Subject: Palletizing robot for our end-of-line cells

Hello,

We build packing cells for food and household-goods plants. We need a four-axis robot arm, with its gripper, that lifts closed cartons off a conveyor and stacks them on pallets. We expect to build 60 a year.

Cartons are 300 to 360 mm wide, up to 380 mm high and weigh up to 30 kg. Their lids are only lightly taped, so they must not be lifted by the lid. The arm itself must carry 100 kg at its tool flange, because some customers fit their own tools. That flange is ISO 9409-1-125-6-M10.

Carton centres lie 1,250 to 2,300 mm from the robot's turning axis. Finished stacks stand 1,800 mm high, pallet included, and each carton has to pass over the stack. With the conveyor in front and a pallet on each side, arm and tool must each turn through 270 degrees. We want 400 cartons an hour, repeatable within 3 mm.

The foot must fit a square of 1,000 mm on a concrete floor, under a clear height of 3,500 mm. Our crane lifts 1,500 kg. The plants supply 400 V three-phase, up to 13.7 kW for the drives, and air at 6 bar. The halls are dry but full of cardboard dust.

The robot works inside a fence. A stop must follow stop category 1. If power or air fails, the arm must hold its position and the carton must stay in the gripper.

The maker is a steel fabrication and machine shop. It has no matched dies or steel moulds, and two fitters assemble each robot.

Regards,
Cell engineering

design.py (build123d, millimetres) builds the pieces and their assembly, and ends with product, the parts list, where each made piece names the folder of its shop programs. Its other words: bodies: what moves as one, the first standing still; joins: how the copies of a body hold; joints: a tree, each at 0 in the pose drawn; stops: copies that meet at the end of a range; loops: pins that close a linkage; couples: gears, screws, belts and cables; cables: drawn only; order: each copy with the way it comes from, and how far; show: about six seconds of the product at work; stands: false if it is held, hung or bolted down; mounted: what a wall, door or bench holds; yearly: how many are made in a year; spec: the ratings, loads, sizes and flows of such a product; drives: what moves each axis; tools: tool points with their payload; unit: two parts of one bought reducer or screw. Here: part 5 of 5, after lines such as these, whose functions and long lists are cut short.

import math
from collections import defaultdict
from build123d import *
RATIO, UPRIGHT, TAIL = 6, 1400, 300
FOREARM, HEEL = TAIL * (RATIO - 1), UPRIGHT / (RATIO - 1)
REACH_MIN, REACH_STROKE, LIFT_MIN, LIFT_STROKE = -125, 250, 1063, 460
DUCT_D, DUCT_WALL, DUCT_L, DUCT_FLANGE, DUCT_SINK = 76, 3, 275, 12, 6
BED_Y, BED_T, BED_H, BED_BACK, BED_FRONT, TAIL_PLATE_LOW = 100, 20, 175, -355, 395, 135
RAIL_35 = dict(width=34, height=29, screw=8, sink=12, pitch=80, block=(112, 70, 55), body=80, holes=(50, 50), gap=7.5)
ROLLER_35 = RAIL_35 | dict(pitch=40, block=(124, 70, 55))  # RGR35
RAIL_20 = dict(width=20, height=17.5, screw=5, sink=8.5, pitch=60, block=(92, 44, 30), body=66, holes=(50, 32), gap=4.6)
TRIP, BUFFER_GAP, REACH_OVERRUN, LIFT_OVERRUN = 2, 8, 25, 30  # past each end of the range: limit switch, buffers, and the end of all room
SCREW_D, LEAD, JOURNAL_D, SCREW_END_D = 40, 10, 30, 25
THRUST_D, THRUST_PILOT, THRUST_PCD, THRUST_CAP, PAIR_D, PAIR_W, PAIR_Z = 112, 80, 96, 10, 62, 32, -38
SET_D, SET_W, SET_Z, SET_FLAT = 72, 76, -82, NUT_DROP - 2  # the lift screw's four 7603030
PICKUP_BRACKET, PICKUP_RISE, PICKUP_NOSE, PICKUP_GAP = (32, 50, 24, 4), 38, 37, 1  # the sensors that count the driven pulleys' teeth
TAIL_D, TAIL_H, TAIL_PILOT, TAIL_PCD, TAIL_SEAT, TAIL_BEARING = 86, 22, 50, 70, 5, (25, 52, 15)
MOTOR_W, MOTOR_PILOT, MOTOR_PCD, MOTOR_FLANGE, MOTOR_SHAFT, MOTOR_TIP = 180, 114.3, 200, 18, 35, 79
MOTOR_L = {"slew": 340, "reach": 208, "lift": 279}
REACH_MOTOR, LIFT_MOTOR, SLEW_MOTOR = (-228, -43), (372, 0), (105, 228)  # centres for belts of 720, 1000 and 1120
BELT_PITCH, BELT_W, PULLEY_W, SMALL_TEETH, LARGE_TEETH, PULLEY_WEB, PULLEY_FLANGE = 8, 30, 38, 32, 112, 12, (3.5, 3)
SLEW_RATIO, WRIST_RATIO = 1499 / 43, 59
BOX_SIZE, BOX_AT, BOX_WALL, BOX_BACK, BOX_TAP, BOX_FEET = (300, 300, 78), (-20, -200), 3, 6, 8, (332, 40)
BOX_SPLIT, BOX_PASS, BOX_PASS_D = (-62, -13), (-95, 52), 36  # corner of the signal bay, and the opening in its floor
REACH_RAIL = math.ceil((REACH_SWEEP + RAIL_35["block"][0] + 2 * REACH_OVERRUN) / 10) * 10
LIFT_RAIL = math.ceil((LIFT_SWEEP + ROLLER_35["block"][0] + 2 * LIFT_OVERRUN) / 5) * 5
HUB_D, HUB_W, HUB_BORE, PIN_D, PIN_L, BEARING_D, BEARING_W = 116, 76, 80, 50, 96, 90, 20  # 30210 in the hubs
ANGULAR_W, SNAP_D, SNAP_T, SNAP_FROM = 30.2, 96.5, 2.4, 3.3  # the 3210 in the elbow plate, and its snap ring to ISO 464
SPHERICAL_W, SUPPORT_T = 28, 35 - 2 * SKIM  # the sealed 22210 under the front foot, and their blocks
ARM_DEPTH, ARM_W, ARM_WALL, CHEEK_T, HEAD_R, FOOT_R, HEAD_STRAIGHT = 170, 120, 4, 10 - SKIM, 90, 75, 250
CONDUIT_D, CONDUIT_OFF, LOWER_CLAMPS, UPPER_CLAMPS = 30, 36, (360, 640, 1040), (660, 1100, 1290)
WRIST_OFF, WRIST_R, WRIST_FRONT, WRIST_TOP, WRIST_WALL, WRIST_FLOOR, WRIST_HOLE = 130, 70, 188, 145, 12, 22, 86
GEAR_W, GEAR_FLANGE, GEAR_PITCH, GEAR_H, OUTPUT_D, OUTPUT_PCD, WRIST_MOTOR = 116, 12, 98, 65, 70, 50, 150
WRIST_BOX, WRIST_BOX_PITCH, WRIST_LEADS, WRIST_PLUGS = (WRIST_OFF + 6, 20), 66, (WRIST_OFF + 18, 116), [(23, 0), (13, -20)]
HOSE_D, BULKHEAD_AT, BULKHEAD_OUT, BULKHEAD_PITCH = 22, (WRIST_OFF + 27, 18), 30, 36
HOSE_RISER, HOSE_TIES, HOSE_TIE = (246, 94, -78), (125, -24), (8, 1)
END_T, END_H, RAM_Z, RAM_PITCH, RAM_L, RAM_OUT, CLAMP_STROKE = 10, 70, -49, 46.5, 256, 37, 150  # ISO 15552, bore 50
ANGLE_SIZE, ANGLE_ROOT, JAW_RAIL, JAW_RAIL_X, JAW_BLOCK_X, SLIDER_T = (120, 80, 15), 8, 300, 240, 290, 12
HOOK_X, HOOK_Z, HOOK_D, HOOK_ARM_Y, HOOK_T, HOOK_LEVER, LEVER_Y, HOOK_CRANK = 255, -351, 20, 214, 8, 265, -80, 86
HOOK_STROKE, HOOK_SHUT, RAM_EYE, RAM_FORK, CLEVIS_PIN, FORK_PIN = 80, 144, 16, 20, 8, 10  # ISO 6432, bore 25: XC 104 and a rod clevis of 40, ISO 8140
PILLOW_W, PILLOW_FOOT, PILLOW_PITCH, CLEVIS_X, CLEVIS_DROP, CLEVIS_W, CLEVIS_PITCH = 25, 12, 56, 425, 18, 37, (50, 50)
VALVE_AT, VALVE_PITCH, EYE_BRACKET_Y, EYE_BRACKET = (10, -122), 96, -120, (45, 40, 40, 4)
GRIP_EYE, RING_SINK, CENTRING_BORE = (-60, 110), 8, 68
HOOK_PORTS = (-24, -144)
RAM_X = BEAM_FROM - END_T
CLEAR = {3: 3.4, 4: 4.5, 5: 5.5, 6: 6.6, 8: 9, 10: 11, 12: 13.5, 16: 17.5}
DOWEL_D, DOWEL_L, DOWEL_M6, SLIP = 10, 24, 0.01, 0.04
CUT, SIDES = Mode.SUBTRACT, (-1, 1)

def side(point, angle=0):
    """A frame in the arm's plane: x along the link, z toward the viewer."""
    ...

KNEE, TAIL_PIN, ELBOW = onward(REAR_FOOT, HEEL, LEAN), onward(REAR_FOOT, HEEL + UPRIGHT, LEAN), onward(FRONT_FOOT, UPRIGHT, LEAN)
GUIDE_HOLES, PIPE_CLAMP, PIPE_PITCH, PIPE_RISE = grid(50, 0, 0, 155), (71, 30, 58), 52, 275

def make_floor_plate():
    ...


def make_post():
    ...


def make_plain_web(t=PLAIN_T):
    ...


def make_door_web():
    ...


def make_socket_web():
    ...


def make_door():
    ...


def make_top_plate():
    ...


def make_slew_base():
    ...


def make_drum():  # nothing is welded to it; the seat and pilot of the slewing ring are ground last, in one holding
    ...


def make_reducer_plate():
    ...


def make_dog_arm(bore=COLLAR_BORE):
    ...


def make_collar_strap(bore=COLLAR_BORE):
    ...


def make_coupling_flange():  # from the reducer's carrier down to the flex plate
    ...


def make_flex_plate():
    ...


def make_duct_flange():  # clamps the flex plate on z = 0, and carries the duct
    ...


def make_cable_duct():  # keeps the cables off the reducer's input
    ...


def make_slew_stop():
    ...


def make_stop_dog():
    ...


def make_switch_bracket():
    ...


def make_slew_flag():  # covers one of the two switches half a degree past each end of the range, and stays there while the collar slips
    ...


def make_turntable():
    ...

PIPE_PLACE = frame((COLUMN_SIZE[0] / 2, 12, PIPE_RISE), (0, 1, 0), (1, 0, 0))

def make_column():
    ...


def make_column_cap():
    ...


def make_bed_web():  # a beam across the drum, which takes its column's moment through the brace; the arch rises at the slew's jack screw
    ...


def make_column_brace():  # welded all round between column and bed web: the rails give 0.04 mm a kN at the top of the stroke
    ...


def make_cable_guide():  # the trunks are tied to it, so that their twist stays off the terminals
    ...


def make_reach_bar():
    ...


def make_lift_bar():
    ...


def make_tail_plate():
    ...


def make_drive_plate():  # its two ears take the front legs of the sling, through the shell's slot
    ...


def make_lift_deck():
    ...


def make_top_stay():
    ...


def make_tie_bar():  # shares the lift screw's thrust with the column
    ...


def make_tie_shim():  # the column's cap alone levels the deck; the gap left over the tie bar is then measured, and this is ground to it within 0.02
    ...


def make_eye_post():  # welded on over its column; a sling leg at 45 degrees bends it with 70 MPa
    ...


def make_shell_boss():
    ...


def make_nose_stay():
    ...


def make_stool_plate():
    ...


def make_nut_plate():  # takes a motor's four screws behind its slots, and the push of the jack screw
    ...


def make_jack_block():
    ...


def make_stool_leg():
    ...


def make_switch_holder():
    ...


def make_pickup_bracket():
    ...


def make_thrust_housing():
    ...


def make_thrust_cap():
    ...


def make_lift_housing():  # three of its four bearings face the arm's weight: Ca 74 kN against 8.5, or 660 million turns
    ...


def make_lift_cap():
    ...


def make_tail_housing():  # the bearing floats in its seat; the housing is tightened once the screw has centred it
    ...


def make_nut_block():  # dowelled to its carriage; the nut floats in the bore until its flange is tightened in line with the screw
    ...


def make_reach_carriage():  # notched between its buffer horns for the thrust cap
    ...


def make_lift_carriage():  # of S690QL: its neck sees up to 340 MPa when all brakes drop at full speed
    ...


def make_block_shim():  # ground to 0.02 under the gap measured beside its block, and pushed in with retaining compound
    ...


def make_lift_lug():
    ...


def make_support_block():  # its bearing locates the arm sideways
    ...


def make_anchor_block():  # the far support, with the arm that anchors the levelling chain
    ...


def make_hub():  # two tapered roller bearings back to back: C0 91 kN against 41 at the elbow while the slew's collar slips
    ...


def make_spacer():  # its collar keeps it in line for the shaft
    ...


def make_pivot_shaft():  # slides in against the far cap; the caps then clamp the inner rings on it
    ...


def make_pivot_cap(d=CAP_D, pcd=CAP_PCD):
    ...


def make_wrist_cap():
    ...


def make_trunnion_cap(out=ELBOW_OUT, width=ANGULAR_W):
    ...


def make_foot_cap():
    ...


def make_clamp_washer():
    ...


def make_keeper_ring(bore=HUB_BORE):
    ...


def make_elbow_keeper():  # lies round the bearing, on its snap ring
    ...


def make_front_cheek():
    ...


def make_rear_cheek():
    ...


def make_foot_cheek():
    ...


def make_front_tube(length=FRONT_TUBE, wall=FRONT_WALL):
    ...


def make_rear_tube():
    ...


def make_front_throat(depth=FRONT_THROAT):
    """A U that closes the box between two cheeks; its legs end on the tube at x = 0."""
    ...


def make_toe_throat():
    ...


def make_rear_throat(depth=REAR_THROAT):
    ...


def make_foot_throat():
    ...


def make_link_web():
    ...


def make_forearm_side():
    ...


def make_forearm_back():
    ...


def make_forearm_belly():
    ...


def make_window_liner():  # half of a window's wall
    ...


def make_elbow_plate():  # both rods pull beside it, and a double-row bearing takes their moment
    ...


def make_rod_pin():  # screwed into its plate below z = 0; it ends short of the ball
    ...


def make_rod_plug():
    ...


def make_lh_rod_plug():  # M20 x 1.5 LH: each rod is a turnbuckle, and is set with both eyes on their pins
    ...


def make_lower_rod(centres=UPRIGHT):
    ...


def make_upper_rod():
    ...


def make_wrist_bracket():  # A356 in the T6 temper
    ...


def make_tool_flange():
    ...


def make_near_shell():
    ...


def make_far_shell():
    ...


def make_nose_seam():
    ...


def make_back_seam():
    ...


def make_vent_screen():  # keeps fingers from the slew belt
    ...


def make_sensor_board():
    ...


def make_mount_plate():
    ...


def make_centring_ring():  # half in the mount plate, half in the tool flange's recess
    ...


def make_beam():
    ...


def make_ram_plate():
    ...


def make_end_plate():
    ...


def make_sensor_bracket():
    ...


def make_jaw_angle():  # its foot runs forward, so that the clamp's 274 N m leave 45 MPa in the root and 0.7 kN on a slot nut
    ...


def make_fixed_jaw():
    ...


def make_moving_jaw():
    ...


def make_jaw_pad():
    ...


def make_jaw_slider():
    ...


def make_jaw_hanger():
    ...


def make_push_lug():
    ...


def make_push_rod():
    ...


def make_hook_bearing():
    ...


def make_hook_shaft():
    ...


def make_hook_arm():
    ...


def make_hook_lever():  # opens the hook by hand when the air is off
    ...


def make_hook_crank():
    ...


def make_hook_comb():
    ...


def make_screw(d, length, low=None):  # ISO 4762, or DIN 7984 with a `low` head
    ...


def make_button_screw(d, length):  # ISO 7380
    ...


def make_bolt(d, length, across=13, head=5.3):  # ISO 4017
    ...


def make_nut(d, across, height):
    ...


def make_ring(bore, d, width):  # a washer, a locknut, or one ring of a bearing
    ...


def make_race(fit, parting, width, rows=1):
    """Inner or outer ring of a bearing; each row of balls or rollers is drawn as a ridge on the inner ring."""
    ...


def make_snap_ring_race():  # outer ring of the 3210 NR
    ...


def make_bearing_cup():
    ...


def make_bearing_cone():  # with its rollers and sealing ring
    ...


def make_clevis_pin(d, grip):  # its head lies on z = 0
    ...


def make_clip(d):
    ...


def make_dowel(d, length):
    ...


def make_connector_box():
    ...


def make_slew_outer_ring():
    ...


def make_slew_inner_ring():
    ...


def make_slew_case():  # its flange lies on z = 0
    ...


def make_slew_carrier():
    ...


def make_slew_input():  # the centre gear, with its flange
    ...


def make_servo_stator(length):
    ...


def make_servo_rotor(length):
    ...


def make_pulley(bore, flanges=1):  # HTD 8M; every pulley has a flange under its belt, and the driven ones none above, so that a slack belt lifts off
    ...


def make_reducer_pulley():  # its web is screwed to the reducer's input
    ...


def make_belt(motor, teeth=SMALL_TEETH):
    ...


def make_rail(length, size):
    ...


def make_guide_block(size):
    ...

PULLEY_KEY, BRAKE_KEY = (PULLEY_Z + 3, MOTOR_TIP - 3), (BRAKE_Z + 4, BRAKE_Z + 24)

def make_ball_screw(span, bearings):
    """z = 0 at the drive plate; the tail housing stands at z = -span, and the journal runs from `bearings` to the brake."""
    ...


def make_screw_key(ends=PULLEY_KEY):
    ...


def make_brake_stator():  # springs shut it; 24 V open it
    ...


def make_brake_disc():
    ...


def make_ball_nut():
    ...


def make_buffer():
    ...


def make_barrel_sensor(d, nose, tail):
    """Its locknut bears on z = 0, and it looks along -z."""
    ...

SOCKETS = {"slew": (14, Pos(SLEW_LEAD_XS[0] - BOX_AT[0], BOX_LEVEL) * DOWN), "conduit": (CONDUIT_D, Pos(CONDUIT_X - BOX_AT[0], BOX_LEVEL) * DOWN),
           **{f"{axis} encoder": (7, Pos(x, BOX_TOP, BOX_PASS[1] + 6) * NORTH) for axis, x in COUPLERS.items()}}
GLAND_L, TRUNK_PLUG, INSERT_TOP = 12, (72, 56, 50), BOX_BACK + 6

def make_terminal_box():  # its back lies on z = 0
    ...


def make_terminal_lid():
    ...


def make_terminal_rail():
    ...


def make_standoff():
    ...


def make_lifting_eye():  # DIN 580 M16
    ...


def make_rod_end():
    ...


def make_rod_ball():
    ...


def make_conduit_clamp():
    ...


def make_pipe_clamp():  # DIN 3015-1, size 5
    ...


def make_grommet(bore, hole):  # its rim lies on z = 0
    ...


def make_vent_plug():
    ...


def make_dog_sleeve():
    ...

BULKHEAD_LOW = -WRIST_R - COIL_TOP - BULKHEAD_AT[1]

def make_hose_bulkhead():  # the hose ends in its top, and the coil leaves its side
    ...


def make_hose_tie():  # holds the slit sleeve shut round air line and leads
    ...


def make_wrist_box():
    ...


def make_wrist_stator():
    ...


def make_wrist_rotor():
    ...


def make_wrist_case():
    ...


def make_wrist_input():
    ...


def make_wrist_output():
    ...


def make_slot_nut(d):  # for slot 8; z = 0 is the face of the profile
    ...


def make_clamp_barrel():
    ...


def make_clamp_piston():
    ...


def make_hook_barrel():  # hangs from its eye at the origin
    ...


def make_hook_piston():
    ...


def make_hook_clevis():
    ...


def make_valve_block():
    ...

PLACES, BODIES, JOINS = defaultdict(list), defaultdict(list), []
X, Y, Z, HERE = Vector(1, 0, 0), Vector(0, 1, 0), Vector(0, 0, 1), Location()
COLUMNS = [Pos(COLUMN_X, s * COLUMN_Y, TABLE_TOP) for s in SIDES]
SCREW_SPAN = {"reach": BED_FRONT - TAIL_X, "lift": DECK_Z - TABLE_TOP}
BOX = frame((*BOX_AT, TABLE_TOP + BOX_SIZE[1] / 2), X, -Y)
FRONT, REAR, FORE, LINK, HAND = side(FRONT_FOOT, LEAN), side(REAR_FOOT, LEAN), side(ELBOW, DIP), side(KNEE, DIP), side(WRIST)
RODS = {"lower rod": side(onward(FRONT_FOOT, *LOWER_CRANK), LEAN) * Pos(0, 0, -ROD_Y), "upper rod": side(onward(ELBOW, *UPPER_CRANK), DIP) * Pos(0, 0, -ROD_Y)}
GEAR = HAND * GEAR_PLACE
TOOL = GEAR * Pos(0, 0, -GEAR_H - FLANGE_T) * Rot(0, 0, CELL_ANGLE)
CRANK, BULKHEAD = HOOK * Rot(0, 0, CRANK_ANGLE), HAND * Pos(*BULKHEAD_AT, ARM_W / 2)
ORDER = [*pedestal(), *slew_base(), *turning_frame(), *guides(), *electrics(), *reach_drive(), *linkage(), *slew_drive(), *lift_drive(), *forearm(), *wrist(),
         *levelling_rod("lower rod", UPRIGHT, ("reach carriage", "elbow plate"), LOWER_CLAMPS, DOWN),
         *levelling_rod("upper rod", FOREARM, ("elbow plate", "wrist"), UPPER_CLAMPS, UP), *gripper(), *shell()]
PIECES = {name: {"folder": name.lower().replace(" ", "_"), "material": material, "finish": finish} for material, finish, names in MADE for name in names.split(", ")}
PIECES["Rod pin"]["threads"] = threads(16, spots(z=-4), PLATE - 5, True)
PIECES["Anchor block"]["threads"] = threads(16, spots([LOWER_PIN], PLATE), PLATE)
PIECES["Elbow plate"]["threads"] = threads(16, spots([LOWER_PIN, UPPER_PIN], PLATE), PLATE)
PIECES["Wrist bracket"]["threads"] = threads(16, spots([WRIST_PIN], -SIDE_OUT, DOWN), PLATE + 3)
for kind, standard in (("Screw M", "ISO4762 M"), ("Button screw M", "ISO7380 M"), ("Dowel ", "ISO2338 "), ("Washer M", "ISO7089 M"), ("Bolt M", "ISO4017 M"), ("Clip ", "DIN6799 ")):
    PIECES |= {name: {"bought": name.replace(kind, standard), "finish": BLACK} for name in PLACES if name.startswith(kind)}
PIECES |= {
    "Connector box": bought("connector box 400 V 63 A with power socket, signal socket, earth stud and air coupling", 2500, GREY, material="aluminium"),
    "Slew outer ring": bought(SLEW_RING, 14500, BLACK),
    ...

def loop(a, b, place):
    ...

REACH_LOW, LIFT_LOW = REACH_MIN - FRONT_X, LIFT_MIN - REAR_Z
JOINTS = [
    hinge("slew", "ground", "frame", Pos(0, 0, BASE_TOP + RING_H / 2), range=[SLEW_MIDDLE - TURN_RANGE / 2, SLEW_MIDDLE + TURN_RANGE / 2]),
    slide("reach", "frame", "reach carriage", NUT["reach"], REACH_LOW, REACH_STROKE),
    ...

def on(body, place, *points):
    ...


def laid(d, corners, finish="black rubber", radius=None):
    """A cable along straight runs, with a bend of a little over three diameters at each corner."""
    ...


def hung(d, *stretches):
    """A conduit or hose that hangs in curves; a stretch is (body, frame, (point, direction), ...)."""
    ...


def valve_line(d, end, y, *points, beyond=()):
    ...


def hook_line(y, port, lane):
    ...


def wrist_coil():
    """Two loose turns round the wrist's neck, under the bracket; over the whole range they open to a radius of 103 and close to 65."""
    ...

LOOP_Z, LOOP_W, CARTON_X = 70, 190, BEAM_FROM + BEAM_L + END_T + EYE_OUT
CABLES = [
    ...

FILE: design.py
    # The conduit hangs 690 long from the column to the lower rod, whose clamps part to 620, and 1460 across the elbow, where they part to 1310 in an overrun
    hung(CONDUIT_D,
         ("frame", BOX * SOCKETS["conduit"][1], ((0, 0, GLAND_L), Z), ((0, 0, BED_Y + BED_T / 2 - BOX_AT[1]), Z)),
         ("frame", COLUMNS[1] * PIPE_PLACE, *[((0, s * PIPE_CLAMP[1] / 2, PIPE_CLAMP[2] / 2), Y) for s in SIDES], ((80, 232, 22), (0.07, 1, 0.3))),
         ("lower rod", RODS["lower rod"], ((212, -22, -100), (0.6, -0.4, 0.7)), *[((x, -CONDUIT_OFF, 0), X) for x in LOWER_CLAMPS], ((1180, -53, -114), (0.35, -0.55, -0.75))),
         ("elbow plate", side(ELBOW), ((-80, -200, -335), (0.75, -0.55, -0.35)), ((113, -258, -426), X), ((307, -160, -436), (0.6, 0.6, 0.5))),
         ("upper rod", RODS["upper rod"], ((416, 26, -131), (0.4, 0.7, 0.6)), ((529, 56, -19), (0.95, -0.15, 0.35)), *[((x, CONDUIT_OFF, 0), X) for x in UPPER_CLAMPS]),
         ("wrist", HAND, ((117, 128, -200), (0.22, -1, -0.05)), ((*WRIST_BOX, -ARM_W / 2 - 36), Z))),
    hung(HOSE_D, ("wrist", HAND, ((WRIST_BOX[0] + 38, WRIST_BOX[1], -78), X), (HOSE_RISER, Y), ((214, 300, -76), (-0.15, 1, 0.05)), ((180, 400, 7), (-0.35, 0, 1))),
         ("wrist", BULKHEAD, *[((0, y, BULKHEAD_OUT), -Y) for y in (272, *HOSE_TIES, BULKHEAD_LOW + 64)])),
    wrist_coil(),
    *[laid(6, on("wrist", GEAR, (x, 84, WRIST_R + WRIST_BOX[1] + 26), (x, 84, WRIST_R + WRIST_LEADS[1]), (x, y, WRIST_R + WRIST_LEADS[1]), (x, y, WRIST_MOTOR + 12))) for x, y in WRIST_PLUGS],
    valve_line(6, -1, -12, (-240, 70, -5), (RAM_X - 15, 70, -5), (RAM_X - 15, 70, RAM_Z), (RAM_X - 15, 44, RAM_Z)),
    valve_line(6, -1, 12, (-230, 85, -5), (-300, 85, -5), (-380, 70, RAM_Z), (RAM_X - RAM_L + 15, 70, RAM_Z), (RAM_X - RAM_L + 15, 44, RAM_Z)),
    valve_line(4, -1, -20, (-250, -60, -5), (-330, -60, -5), (-400, -60, RAM_Z), (-400, -30, RAM_Z)),
    hook_line(-9, HOOK_PORTS[0], -45), hook_line(-16, HOOK_PORTS[1], -53),
    valve_line(4, 1, 12, (300, -140, -10), (CARTON_X, EYE_BRACKET_Y, -10), (CARTON_X, EYE_BRACKET_Y, RAM_Z)),
    valve_line(4, -1, 20, (-125, 0, 18), (-110, GRIP_EYE[1], 30), (*GRIP_EYE, 30), (*GRIP_EYE, 14)),
]


def copies(name, shape):
    return [place * shape for place in PLACES[name]]


if __name__ == "__main__":
    assembly = Compound(children=[
        *copies("Floor plate", make_floor_plate()),  # Floor plate
        *copies("Post", make_post()),  # Post
        *copies("Door web", make_door_web()),  # Door web
        *copies("Socket web", make_socket_web()),  # Socket web
        *copies("Plain web", make_plain_web()),  # Plain web
        *copies("Top plate", make_top_plate()),  # Top plate
        *copies("Coupling flange", make_coupling_flange()),  # Coupling flange
        *copies("Flex plate", make_flex_plate()),  # Flex plate
        *copies("Duct flange", make_duct_flange()),  # Duct flange
        *copies("Reducer plate", make_reducer_plate()),  # Reducer plate
        *copies("Drum", make_drum()),  # Drum
        *copies("Cable duct", make_cable_duct()),  # Cable duct
        *copies("Dog arm", make_dog_arm()),  # Dog arm
        *copies("Collar strap", make_collar_strap()),  # Collar strap
        *copies("Stop dog", make_stop_dog()),  # Stop dog
        *copies("Dog sleeve", make_dog_sleeve()),  # Dog sleeve
        *copies("Slew flag", make_slew_flag()),  # Slew flag
        *copies("Switch bracket", make_switch_bracket()),  # Switch bracket
        *copies("Slew switch", make_barrel_sensor(12, 7.5, 17)),  # Slew switch
        *copies("Slew base", make_slew_base()),  # Slew base
        *copies("Slew outer ring", make_slew_outer_ring()),  # Slew outer ring
        *copies("Slew inner ring", make_slew_inner_ring()),  # Slew inner ring
        *copies("Duct grommet", make_grommet(66, DUCT_D - 2 * DUCT_WALL)),  # Duct grommet
        *copies("Base grommet", make_grommet(9, CLEAR[12])),  # Base grommet
        *copies("Slew stop", make_slew_stop()),  # Slew stop
        *copies("Turntable", make_turntable()),  # Turntable
        *copies("Bed web", make_bed_web()),  # Bed web
        *copies("Tail plate", make_tail_plate()),  # Tail plate
        *copies("Column", make_column()),  # Column
        *copies("Column brace", make_column_brace()),  # Column brace
        *copies("Reach bar", make_reach_bar()),  # Reach bar
        *copies("Lift bar", make_lift_bar()),  # Lift bar
        *copies("Column cap", make_column_cap()),  # Column cap
        *copies("Shell boss", make_shell_boss()),  # Shell boss

        *copies("Slew case", make_slew_case()),  # Slew case
        *copies("Slew carrier", make_slew_carrier()),  # Slew carrier
        *copies("Slew input", make_slew_input()),  # Slew input
        *copies("Tie bar", make_tie_bar()),  # Tie bar
        *copies("Tie shim", make_tie_shim()),  # Tie shim
        *copies("Block shim", make_block_shim()),  # Block shim
        *copies("Reducer pulley", make_reducer_pulley()),  # Reducer pulley
        *copies("Stool leg", make_stool_leg()),  # Stool leg
        *copies("Stool plate", make_stool_plate()),  # Stool plate
        *copies("Jack block", make_jack_block()),  # Jack block
        *copies("Nut plate", make_nut_plate()),  # Nut plate
        *copies("Slew rotor", make_servo_rotor(MOTOR_L["slew"])),  # Slew rotor
        *copies("Slew stator", make_servo_stator(MOTOR_L["slew"])),  # Slew stator
        *copies("Servo rotor", make_servo_rotor(MOTOR_L["reach"])),  # Servo rotor
        *copies("Servo stator", make_servo_stator(MOTOR_L["reach"])),  # Servo stator
        *copies("Motor pulley", make_pulley(MOTOR_SHAFT, 2)),  # Motor pulley
        *copies("Slew belt", make_belt(SLEW_MOTOR, LARGE_TEETH)),  # Slew belt
        *copies("Reach rail", make_rail(REACH_RAIL, RAIL_35)),  # Reach rail
        *copies("Guide block", make_guide_block(RAIL_35)),  # Guide block
        *copies("Roller block", make_guide_block(ROLLER_35)),  # Roller block
        *copies("Tail housing", make_tail_housing()),  # Tail housing
        *copies("Lift rail", make_rail(LIFT_RAIL, ROLLER_35)),  # Lift rail
        *copies("Buffer", make_buffer()),  # Buffer
        *copies("Reach carriage", make_reach_carriage()),  # Reach carriage
        *copies("Nut block", make_nut_block()),  # Nut block
        *copies("Switch holder", make_switch_holder()),  # Switch holder
        *copies("Limit switch", make_barrel_sensor(12, 25, 12)),  # Limit switch
        *copies("Terminal box", make_terminal_box()),  # Terminal box
        *copies("Bay grommet", make_grommet(30, BOX_PASS_D)),  # Bay grommet
        *copies("Terminal lid", make_terminal_lid()),  # Terminal lid
        *copies("Terminal rail", make_terminal_rail()),  # Terminal rail
        *copies("Cable guide", make_cable_guide()),  # Cable guide
        *copies("Pipe clamp", make_pipe_clamp()),  # Pipe clamp
        *copies("Standoff", make_standoff()),  # Standoff
        *copies("Sensor board", make_sensor_board()),  # Sensor board
        *copies("Connector box", make_connector_box()),  # Connector box
        *copies("Door", make_door()),  # Door
        *copies("Drive plate", make_drive_plate()),  # Drive plate
        *copies("Nose stay", make_nose_stay()),  # Nose stay
        *copies("Reach screw", make_ball_screw(SCREW_SPAN["reach"], PAIR_Z)),  # Reach screw
        *copies("Tail bearing inner", make_race(TAIL_BEARING[0], 33.6, TAIL_BEARING[2])),  # Tail bearing inner
        *copies("Tail bearing outer", make_race(TAIL_BEARING[1], 33.7, TAIL_BEARING[2])),  # Tail bearing outer
        *copies("Reach nut", make_ball_nut()),  # Reach nut
        *copies("Thrust housing", make_thrust_housing()),  # Thrust housing
        *copies("Thrust bearing inner", make_race(JOURNAL_D, 46, PAIR_W, 2)),  # Thrust bearing inner
        *copies("Thrust bearing outer", make_race(PAIR_D, 46.1, PAIR_W, 2)),  # Thrust bearing outer
        *copies("Thrust cap", make_thrust_cap()),  # Thrust cap
        *copies("Locknut", make_ring(JOURNAL_D, 45, 16)),  # Locknut
        *copies("Screw key", make_screw_key()),  # Screw key
        *copies("Screw pulley", make_pulley(SCREW_END_D)),  # Screw pulley
        *copies("Reach belt", make_belt(REACH_MOTOR)),  # Reach belt
        *copies("Link web", make_link_web()),  # Link web
        *copies("Hub", make_hub()),  # Hub
        *copies("Hub bearing inner", make_bearing_cone()),  # Hub bearing inner
        *copies("Hub bearing outer", make_bearing_cup()),  # Hub bearing outer
        *copies("Pivot bearing inner", make_race(PIN_D, 66, ANGULAR_W, 2)),  # Pivot bearing inner
        *copies("Pivot bearing outer", make_snap_ring_race()),  # Pivot bearing outer
        *copies("Foot bearing inner", make_race(PIN_D, 66, SPHERICAL_W, 2)),  # Foot bearing inner
        *copies("Foot bearing outer", make_race(BEARING_D, 66.1, SPHERICAL_W, 2)),  # Foot bearing outer
        *copies("Spacer", make_spacer()),  # Spacer
        *copies("Lift carriage", make_lift_carriage()),  # Lift carriage
        *copies("Lift lug", make_lift_lug()),  # Lift lug
        *copies("Rear tube", make_rear_tube()),  # Rear tube
        *copies("Foot throat", make_foot_throat()),  # Foot throat
        *copies("Foot cheek", make_foot_cheek()),  # Foot cheek
        *copies("Rear throat", make_rear_throat()),  # Rear throat
        *copies("Rear cheek", make_rear_cheek()),  # Rear cheek
        *copies("Pivot shaft", make_pivot_shaft()),  # Pivot shaft
        *copies("Pivot cap", make_pivot_cap()),  # Pivot cap
        *copies("Low screw M16x35", make_screw(16, 35, 9)),  # Low screw M16x35
        *copies("Front tube", make_front_tube()),  # Front tube
        *copies("Front throat", make_front_throat()),  # Front throat
        *copies("Toe throat", make_toe_throat()),  # Toe throat
        *copies("Front cheek", make_front_cheek()),  # Front cheek
        *copies("Trunnion cap", make_trunnion_cap()),  # Trunnion cap
        *copies("Foot cap", make_foot_cap()),  # Foot cap
        *copies("Support block", make_support_block()),  # Support block
        *copies("Keeper ring", make_keeper_ring()),  # Keeper ring
        *copies("Elbow keeper", make_elbow_keeper()),  # Elbow keeper
        *copies("Clamp washer", make_clamp_washer()),  # Clamp washer
        *copies("Anchor block", make_anchor_block()),  # Anchor block
        *copies("Rod pin", make_rod_pin()),  # Rod pin
        *copies("Lift deck", make_lift_deck()),  # Lift deck
        *copies("Lift screw", make_ball_screw(SCREW_SPAN["lift"], SET_Z)),  # Lift screw
        *copies("Lift nut", make_ball_nut()),  # Lift nut
        *copies("Lift housing", make_lift_housing()),  # Lift housing
        *copies("Support set inner", make_race(JOURNAL_D, 48, SET_W, 4)),  # Support set inner
        *copies("Support set outer", make_race(SET_D, 48.1, SET_W, 4)),  # Support set outer
        *copies("Lift cap", make_lift_cap()),  # Lift cap
        *copies("Brake key", make_screw_key(BRAKE_KEY)),  # Brake key
        *copies("Brake stator", make_brake_stator()),  # Brake stator
        *copies("Brake disc", make_brake_disc()),  # Brake disc
        *copies("Lift rotor", make_servo_rotor(MOTOR_L["lift"])),  # Lift rotor
        *copies("Lift stator", make_servo_stator(MOTOR_L["lift"])),  # Lift stator
        *copies("Lift belt", make_belt(LIFT_MOTOR)),  # Lift belt
        *copies("Pickup bracket", make_pickup_bracket()),  # Pickup bracket
        *copies("Belt sensor", make_barrel_sensor(12, PICKUP_NOSE, 12)),  # Belt sensor
        *copies("Top stay", make_top_stay()),  # Top stay
        *copies("Eye post", make_eye_post()),  # Eye post
        *copies("Forearm side", make_forearm_side()),  # Forearm side
        *copies("Window liner", make_window_liner()),  # Window liner
        *copies("Forearm back", make_forearm_back()),  # Forearm back
        *copies("Forearm belly", make_forearm_belly()),  # Forearm belly
        *copies("Vent plug", make_vent_plug()),  # Vent plug
        *copies("Elbow plate", make_elbow_plate()),  # Elbow plate
        *copies("Wrist bracket", make_wrist_bracket()),  # Wrist bracket
        *copies("Wrist case", make_wrist_case()),  # Wrist case
        *copies("Wrist rotor", make_wrist_rotor()),  # Wrist rotor
        *copies("Wrist input", make_wrist_input()),  # Wrist input
        *copies("Wrist output", make_wrist_output()),  # Wrist output
        *copies("Wrist stator", make_wrist_stator()),  # Wrist stator
        *copies("Wrist box", make_wrist_box()),  # Wrist box
        *copies("Hose bulkhead", make_hose_bulkhead()),  # Hose bulkhead
        *copies("Hose tie", make_hose_tie()),  # Hose tie
        *copies("Wrist grommet", make_grommet(17, 22)),  # Wrist grommet
        *copies("Tool flange", make_tool_flange()),  # Tool flange
        *copies("Wrist cap", make_wrist_cap()),  # Wrist cap
        *copies("Lower rod", make_lower_rod()),  # Lower rod
        *copies("Rod plug", make_rod_plug()),  # Rod plug
        *copies("Conduit clamp", make_conduit_clamp()),  # Conduit clamp
        *copies("Rod end", make_rod_end()),  # Rod end
        *copies("Rod ball", make_rod_ball()),  # Rod ball
        *copies("Rod nut", make_nut(20, 30, 10)),  # Rod nut
        *copies("LH rod plug", make_lh_rod_plug()),  # LH rod plug
        *copies("LH rod end", make_rod_end()),  # LH rod end
        *copies("LH rod ball", make_rod_ball()),  # LH rod ball
        *copies("LH rod nut", make_nut(20, 30, 10)),  # LH rod nut
        *copies("Pin washer", make_ring(8.4, 24, 2)),  # Pin washer
        *copies("Upper rod", make_upper_rod()),  # Upper rod
        *copies("Ram plate", make_ram_plate()),  # Ram plate
        *copies("Clamp barrel", make_clamp_barrel()),  # Clamp barrel
        *copies("Clamp piston", make_clamp_piston()),  # Clamp piston
        *copies("Push rod", make_push_rod()),  # Push rod
        *copies("Mount plate", make_mount_plate()),  # Mount plate
        *copies("Centring ring", make_centring_ring()),  # Centring ring
        *copies("Beam", make_beam()),  # Beam
        *copies("Slot nut M6", make_slot_nut(6)),  # Slot nut M6
        *copies("Slot nut M5", make_slot_nut(5)),  # Slot nut M5
        *copies("Jaw rail", make_rail(JAW_RAIL, RAIL_20)),  # Jaw rail
        *copies("Jaw block", make_guide_block(RAIL_20)),  # Jaw block
        *copies("Jaw angle", make_jaw_angle()),  # Jaw angle
        *copies("Fixed jaw", make_fixed_jaw()),  # Fixed jaw
        *copies("Hook shaft", make_hook_shaft()),  # Hook shaft
        *copies("Hook comb", make_hook_comb()),  # Hook comb
        *copies("Hook arm", make_hook_arm()),  # Hook arm
        *copies("Hook bearing", make_hook_bearing()),  # Hook bearing
        *copies("Hook lever", make_hook_lever()),  # Hook lever
        *copies("Hook crank", make_hook_crank()),  # Hook crank
        *copies("Moving jaw", make_moving_jaw()),  # Moving jaw
        *copies("Hook clevis", make_hook_clevis()),  # Hook clevis
        *copies("Hook piston", make_hook_piston()),  # Hook piston
        *copies("Jaw slider", make_jaw_slider()),  # Jaw slider
        *copies("Push lug", make_push_lug()),  # Push lug
        *copies("Jaw hanger", make_jaw_hanger()),  # Jaw hanger
        *copies("Jaw pad", make_jaw_pad()),  # Jaw pad
        *copies("Hook barrel", make_hook_barrel()),  # Hook barrel
        *copies("Clevis pin 8x37", make_clevis_pin(CLEVIS_PIN, CLEVIS_W)),  # Clevis pin 8x37
        *copies("Clevis pin 10x20", make_clevis_pin(FORK_PIN, RAM_FORK)),  # Clevis pin 10x20
        *copies("Clip 6", make_clip(CLEVIS_PIN)),  # Clip 6
        *copies("Clip 8", make_clip(FORK_PIN)),  # Clip 8
        *copies("End plate", make_end_plate()),  # End plate
        *copies("Sensor bracket", make_sensor_bracket()),  # Sensor bracket
        *copies("Carton sensor", make_barrel_sensor(18, 82, 14)),  # Carton sensor
        *copies("Valve block", make_valve_block()),  # Valve block
        *copies("Near shell", make_near_shell()),  # Near shell
        *copies("Vent screen", make_vent_screen()),  # Vent screen
        *copies("Far shell", make_far_shell()),  # Far shell
        *copies("Nose seam", make_nose_seam()),  # Nose seam
        *copies("Back seam", make_back_seam()),  # Back seam
        *copies("Shell washer", make_ring(6.4, 18, 1.6)),  # Shell washer
        *copies("Lifting eye", make_lifting_eye()),  # Lifting eye
        *copies("Button screw M6x12", make_button_screw(6, 12)),  # Button screw M6x12
        *copies("Button screw M8x16", make_button_screw(8, 16)),  # Button screw M8x16
        *copies("Dowel 6x16", make_dowel(6, 16)),  # Dowel 6x16
        *copies("Dowel 10x24", make_dowel(10, 24)),  # Dowel 10x24
        *copies("Dowel 10x50", make_dowel(10, 50)),  # Dowel 10x50
        *copies("Hardened dowel 10x24", make_dowel(DOWEL_D + DOWEL_M6, DOWEL_L)),  # Hardened dowel 10x24
        *copies("Bolt M8x35", make_bolt(8, 35)),  # Bolt M8x35
        *copies("Screw M3x6", make_screw(3, 6)),  # Screw M3x6
        *copies("Screw M5x12", make_screw(5, 12)),  # Screw M5x12
        *copies("Screw M5x16", make_screw(5, 16)),  # Screw M5x16
        *copies("Screw M5x18", make_screw(5, 18)),  # Screw M5x18
        *copies("Screw M5x45", make_screw(5, 45)),  # Screw M5x45
        *copies("Screw M6x8", make_screw(6, 8)),  # Screw M6x8
        *copies("Screw M6x10", make_screw(6, 10)),  # Screw M6x10
        *copies("Screw M6x12", make_screw(6, 12)),  # Screw M6x12
        *copies("Screw M6x16", make_screw(6, 16)),  # Screw M6x16
        *copies("Screw M6x22", make_screw(6, 22)),  # Screw M6x22
        *copies("Screw M6x30", make_screw(6, 30)),  # Screw M6x30
        *copies("Screw M6x65", make_screw(6, 65)),  # Screw M6x65
        *copies("Screw M8x12", make_screw(8, 12)),  # Screw M8x12
        *copies("Screw M8x16", make_screw(8, 16)),  # Screw M8x16
        *copies("Screw M8x20", make_screw(8, 20)),  # Screw M8x20
        *copies("Screw M8x22", make_screw(8, 22)),  # Screw M8x22
        *copies("Screw M8x25", make_screw(8, 25)),  # Screw M8x25
        *copies("Screw M8x30", make_screw(8, 30)),  # Screw M8x30
        *copies("Screw M8x60", make_screw(8, 60)),  # Screw M8x60
        *copies("Screw M8x100", make_screw(8, 100)),  # Screw M8x100
        *copies("Screw M10x20", make_screw(10, 20)),  # Screw M10x20
        *copies("Screw M10x35", make_screw(10, 35)),  # Screw M10x35
        *copies("Screw M10x40", make_screw(10, 40)),  # Screw M10x40
        *copies("Screw M10x120", make_screw(10, 120)),  # Screw M10x120
        *copies("Screw M12x40", make_screw(12, 40)),  # Screw M12x40
        *copies("Screw M12x45", make_screw(12, 45)),  # Screw M12x45
        *copies("Screw M12x50", make_screw(12, 50)),  # Screw M12x50
        *copies("Screw M12x55", make_screw(12, 55)),  # Screw M12x55
        *copies("Screw M12x65", make_screw(12, 65)),  # Screw M12x65
        *copies("Screw M12x70", make_screw(12, 70)),  # Screw M12x70
        *copies("Screw M12x110", make_screw(12, 110)),  # Screw M12x110
        *copies("Screw M12x120", make_screw(12, 120)),  # Screw M12x120
        *copies("Screw M12x140", make_screw(12, 140)),  # Screw M12x140
        *copies("Screw M12x150", make_screw(12, 150)),  # Screw M12x150
        *copies("Screw M16x35", make_screw(16, 35)),  # Screw M16x35
        *copies("Screw M16x55", make_screw(16, 55)),  # Screw M16x55
        *copies("Screw M16x80", make_screw(16, 80)),  # Screw M16x80
        *copies("Screw M16x90", make_screw(16, 90)),  # Screw M16x90
        *copies("Washer M6", make_ring(6.4, 12, 1.6)),  # Washer M6
    ])

product = {
    "name": "Four-axis pantograph carton palletizing robot",
    "yearly": 60,
    "pieces": PIECES,
    "bodies": dict(BODIES),
    "joins": JOINS,  # all welds are MAG seams; screws and studs are set with medium threadlocker
    "joints": JOINTS,
    "loops": [loop("short link", "rear upright", LINK), loop("forearm", "rear upright", side(TAIL_PIN)),
              loop("lower rod", "elbow plate", RODS["lower rod"] * Pos(UPRIGHT, 0)), loop("upper rod", "wrist", RODS["upper rod"] * Pos(FOREARM, 0)),
              loop("hook piston", "hook", CRANK * Pos(HOOK_CRANK, 0))],
    # Past each end of a slide's range the limit switch trips at 2, and the buffers begin at 8; rails, screws and housings leave room to 25 (reach) and 30 (lift).
    # The switch opens its drive's overtravel input: the motor brakes at once, and is cut as the brakes close, 50 ms later. From full speed the reach
    # stops 19 past its range and the lift 22. The slew's dog meets its block 3 degrees past each end, at full speed before the brake has closed:
    # the slipping collar, not the switch, limits that blow.
    # Each slide has its whole range, but the controller keeps out of the corner of full reach and full height (240 by 325 at the wrist). Two corner switches, covered together,
    # stop both drives in the same way 2 inside it, and after the longest overrun of both slides the uprights still stand apart.
    # With this gripper on, the controller keeps it off the floor, the shell and the forearm; the ranges are the bare robot's
    "stops": [{"joint": "reach", "at": REACH_LOW - BUFFER_GAP, "between": ["Nut block-1", "Buffer-1"]},
              {"joint": "reach", "at": REACH_LOW + REACH_STROKE + BUFFER_GAP, "between": ["Reach carriage-1", "Buffer-5"]},
              {"joint": "lift", "at": LIFT_LOW - BUFFER_GAP, "between": ["Lift carriage-1", "Buffer-3"]},
              {"joint": "lift", "at": LIFT_LOW + LIFT_STROKE + BUFFER_GAP, "between": ["Lift carriage-1", "Buffer-7"]},
              *[{"joint": "clamp", "at": end, "between": ["Clamp piston-1", "Clamp barrel-1"]} for end in (-CLAMP_STROKE, 0)],
              *[{"joint": "hook", "at": end, "between": ["Hook piston-1", "Hook barrel-1"]} for end in (0, HOOK_STROKE)]],
    "couples": [{"follows": "slew input", "drive": "slew", "ratio": -SLEW_RATIO, "between": ["Slew input-1", "Slew case-1"], "unit": True},
                {"follows": "slew rotor", "drive": "slew input", "between": ["Motor pulley-2", "Reducer pulley-1"], "belt": "Slew belt-1"},
                {"follows": "reach screw", "drive": "reach", "ratio": -360 / LEAD, "between": ["Reach screw-1", "Reach nut-1"], "unit": True},
                {"follows": "reach rotor", "drive": "reach screw", "between": ["Motor pulley-1", "Screw pulley-1"], "belt": "Reach belt-1"},
                {"follows": "lift screw", "drive": "lift", "ratio": -360 / LEAD, "between": ["Lift screw-1", "Lift nut-1"], "unit": True},
                {"follows": "lift rotor", "drive": "lift screw", "between": ["Motor pulley-3", "Screw pulley-2"], "belt": "Lift belt-1"},
                {"follows": "wrist rotor", "drive": "wrist turn", "ratio": -WRIST_RATIO, "between": ["Wrist input-1", "Wrist output-1"], "unit": True}],
    # Motor torque x ratio x efficiency (0.8 in reducers, 0.9 in ball screws), but the slew is held under its reducer's rating; cylinders are rated at 6 bar on the rod side
    "drives": [{"joint": "slew", "by": ["Slew stator-1", "Slew rotor-1"], "rated": 1800, "peak": 3000, "speed": 145, "brake": True},
               {"joint": "reach", "by": ["Servo stator-1", "Servo rotor-1"], "rated": 10000, "peak": 25000, "speed": 250, "brake": True},
               {"joint": "lift", "by": ["Lift stator-1", "Lift rotor-1"], "rated": 16000, "peak": 40000, "speed": 300, "brake": True},
               {"joint": "wrist turn", "by": ["Wrist stator-1", "Wrist rotor-1"], "rated": 113, "peak": 240, "speed": 300, "brake": True},
               {"joint": "clamp", "by": ["Clamp barrel-1", "Clamp piston-1"], "rated": 980, "peak": 980, "speed": 300},
               {"joint": "hook", "by": ["Hook barrel-1", "Hook piston-1"], "rated": 245, "peak": 290, "speed": 250}],
    "tools": [{"on": "Tool flange-1", "at": list(TOOL.position), "payload_kg": 100}],  # the gripper itself is for cartons to 30 kg
    # The arm and its open slot are guarded by the cell's fence: its gate and the stop button ramp the drives down, then cut them in the cabinet and drop the brakes
    # (stop category 1). Only a switch, a belt fault or a loss of power drops the brakes at speed: 33 kN through the lift's nut.
    # The gate's lock comes with the robot. It opens only when the reducer's pulley stands still, and after a belt fault only by a reset key.
    # Rails, all fused in the cabinet and led through the connector box:
    #   400 V drive outputs in the two power trunks: slew and lift 21 A (52 peak) on 4 mm2, reach 12 A (28 peak) on 2.5 mm2, wrist 2.5 A (8 peak) on 1 mm2, and an earth in each
    #   24 V 6.8 A for the four motor brakes and the two screw brakes, one relay output each, in the power trunks
    #   5 V 0.6 A for the four encoders, from their drives, screened from plug to plug through the signal trunk and the terminal box's couplers
    #   24 V 1 A for sensors and valves, in the signal trunk
    # Trunks and air hose end in one plug on the closed terminal box. Slew, reach and lift motors: power leads from its rail, encoder leads from its couplers.
    # Screw brakes: a lead each from the rail; each drops with its motor's brake. Wrist motor: conduit, wrist box and two leads.
    # Belt sensors count the teeth of the three driven pulleys. The safety controller compares each count with that motor's encoder, and cuts the drives and drops all brakes
    # once they differ by two teeth, be the belt broken, stripped or jumping.
    # Reach and lift limit and corner switches and belt sensors: sensor board in the terminal box, signal trunk, PLC and counter inputs;
    # the switches also go to the two drives' overtravel inputs. Slew limit switches: straight to the connector box, PLC inputs.
    # Valves (PLC outputs), the clamp's end switches, the sensor between the jaws that reports a carton and the one ahead that finds the stack (PLC inputs),
    # and air at 6 bar: conduit, wrist box, hose loop, bulkhead and coil to the valve block.
    "cables": CABLES,
    # With its motor slid in, an endless belt slips over its two pulleys, and the jack screw then tensions it; the trunks are unplugged for the slew's.
    "order": ORDER,
    "show": [{"move": {"hook": HOOK_STROKE, "lift": 45}, "seconds": 0.7},
             {"move": {"clamp": -100, "hook": 0}, "seconds": 0.5},
             {"move": {"lift": -190, "reach": -40}, "seconds": 1.1},
             {"move": {"slew": -55, "reach": -60, "wrist turn": 145}, "seconds": 1.2},
             {"move": {"lift": 5, "hook": HOOK_STROKE}, "seconds": 0.9},
             {"move": {"clamp": 0}, "seconds": 0.4},
             {"move": {"lift": -100}, "seconds": 0.6},
             {"move": {"slew": 0, "reach": 0, "lift": 0, "wrist turn": 0, "hook": 0}, "seconds": 1.2}],
    "stands": False,
    "mounted": ["Floor plate-1"],
    "spec": {"grams": 1000000, "volts": 400, "watts": 13700, "mates": [["Tool flange-1", "PCD 125"]]},
}
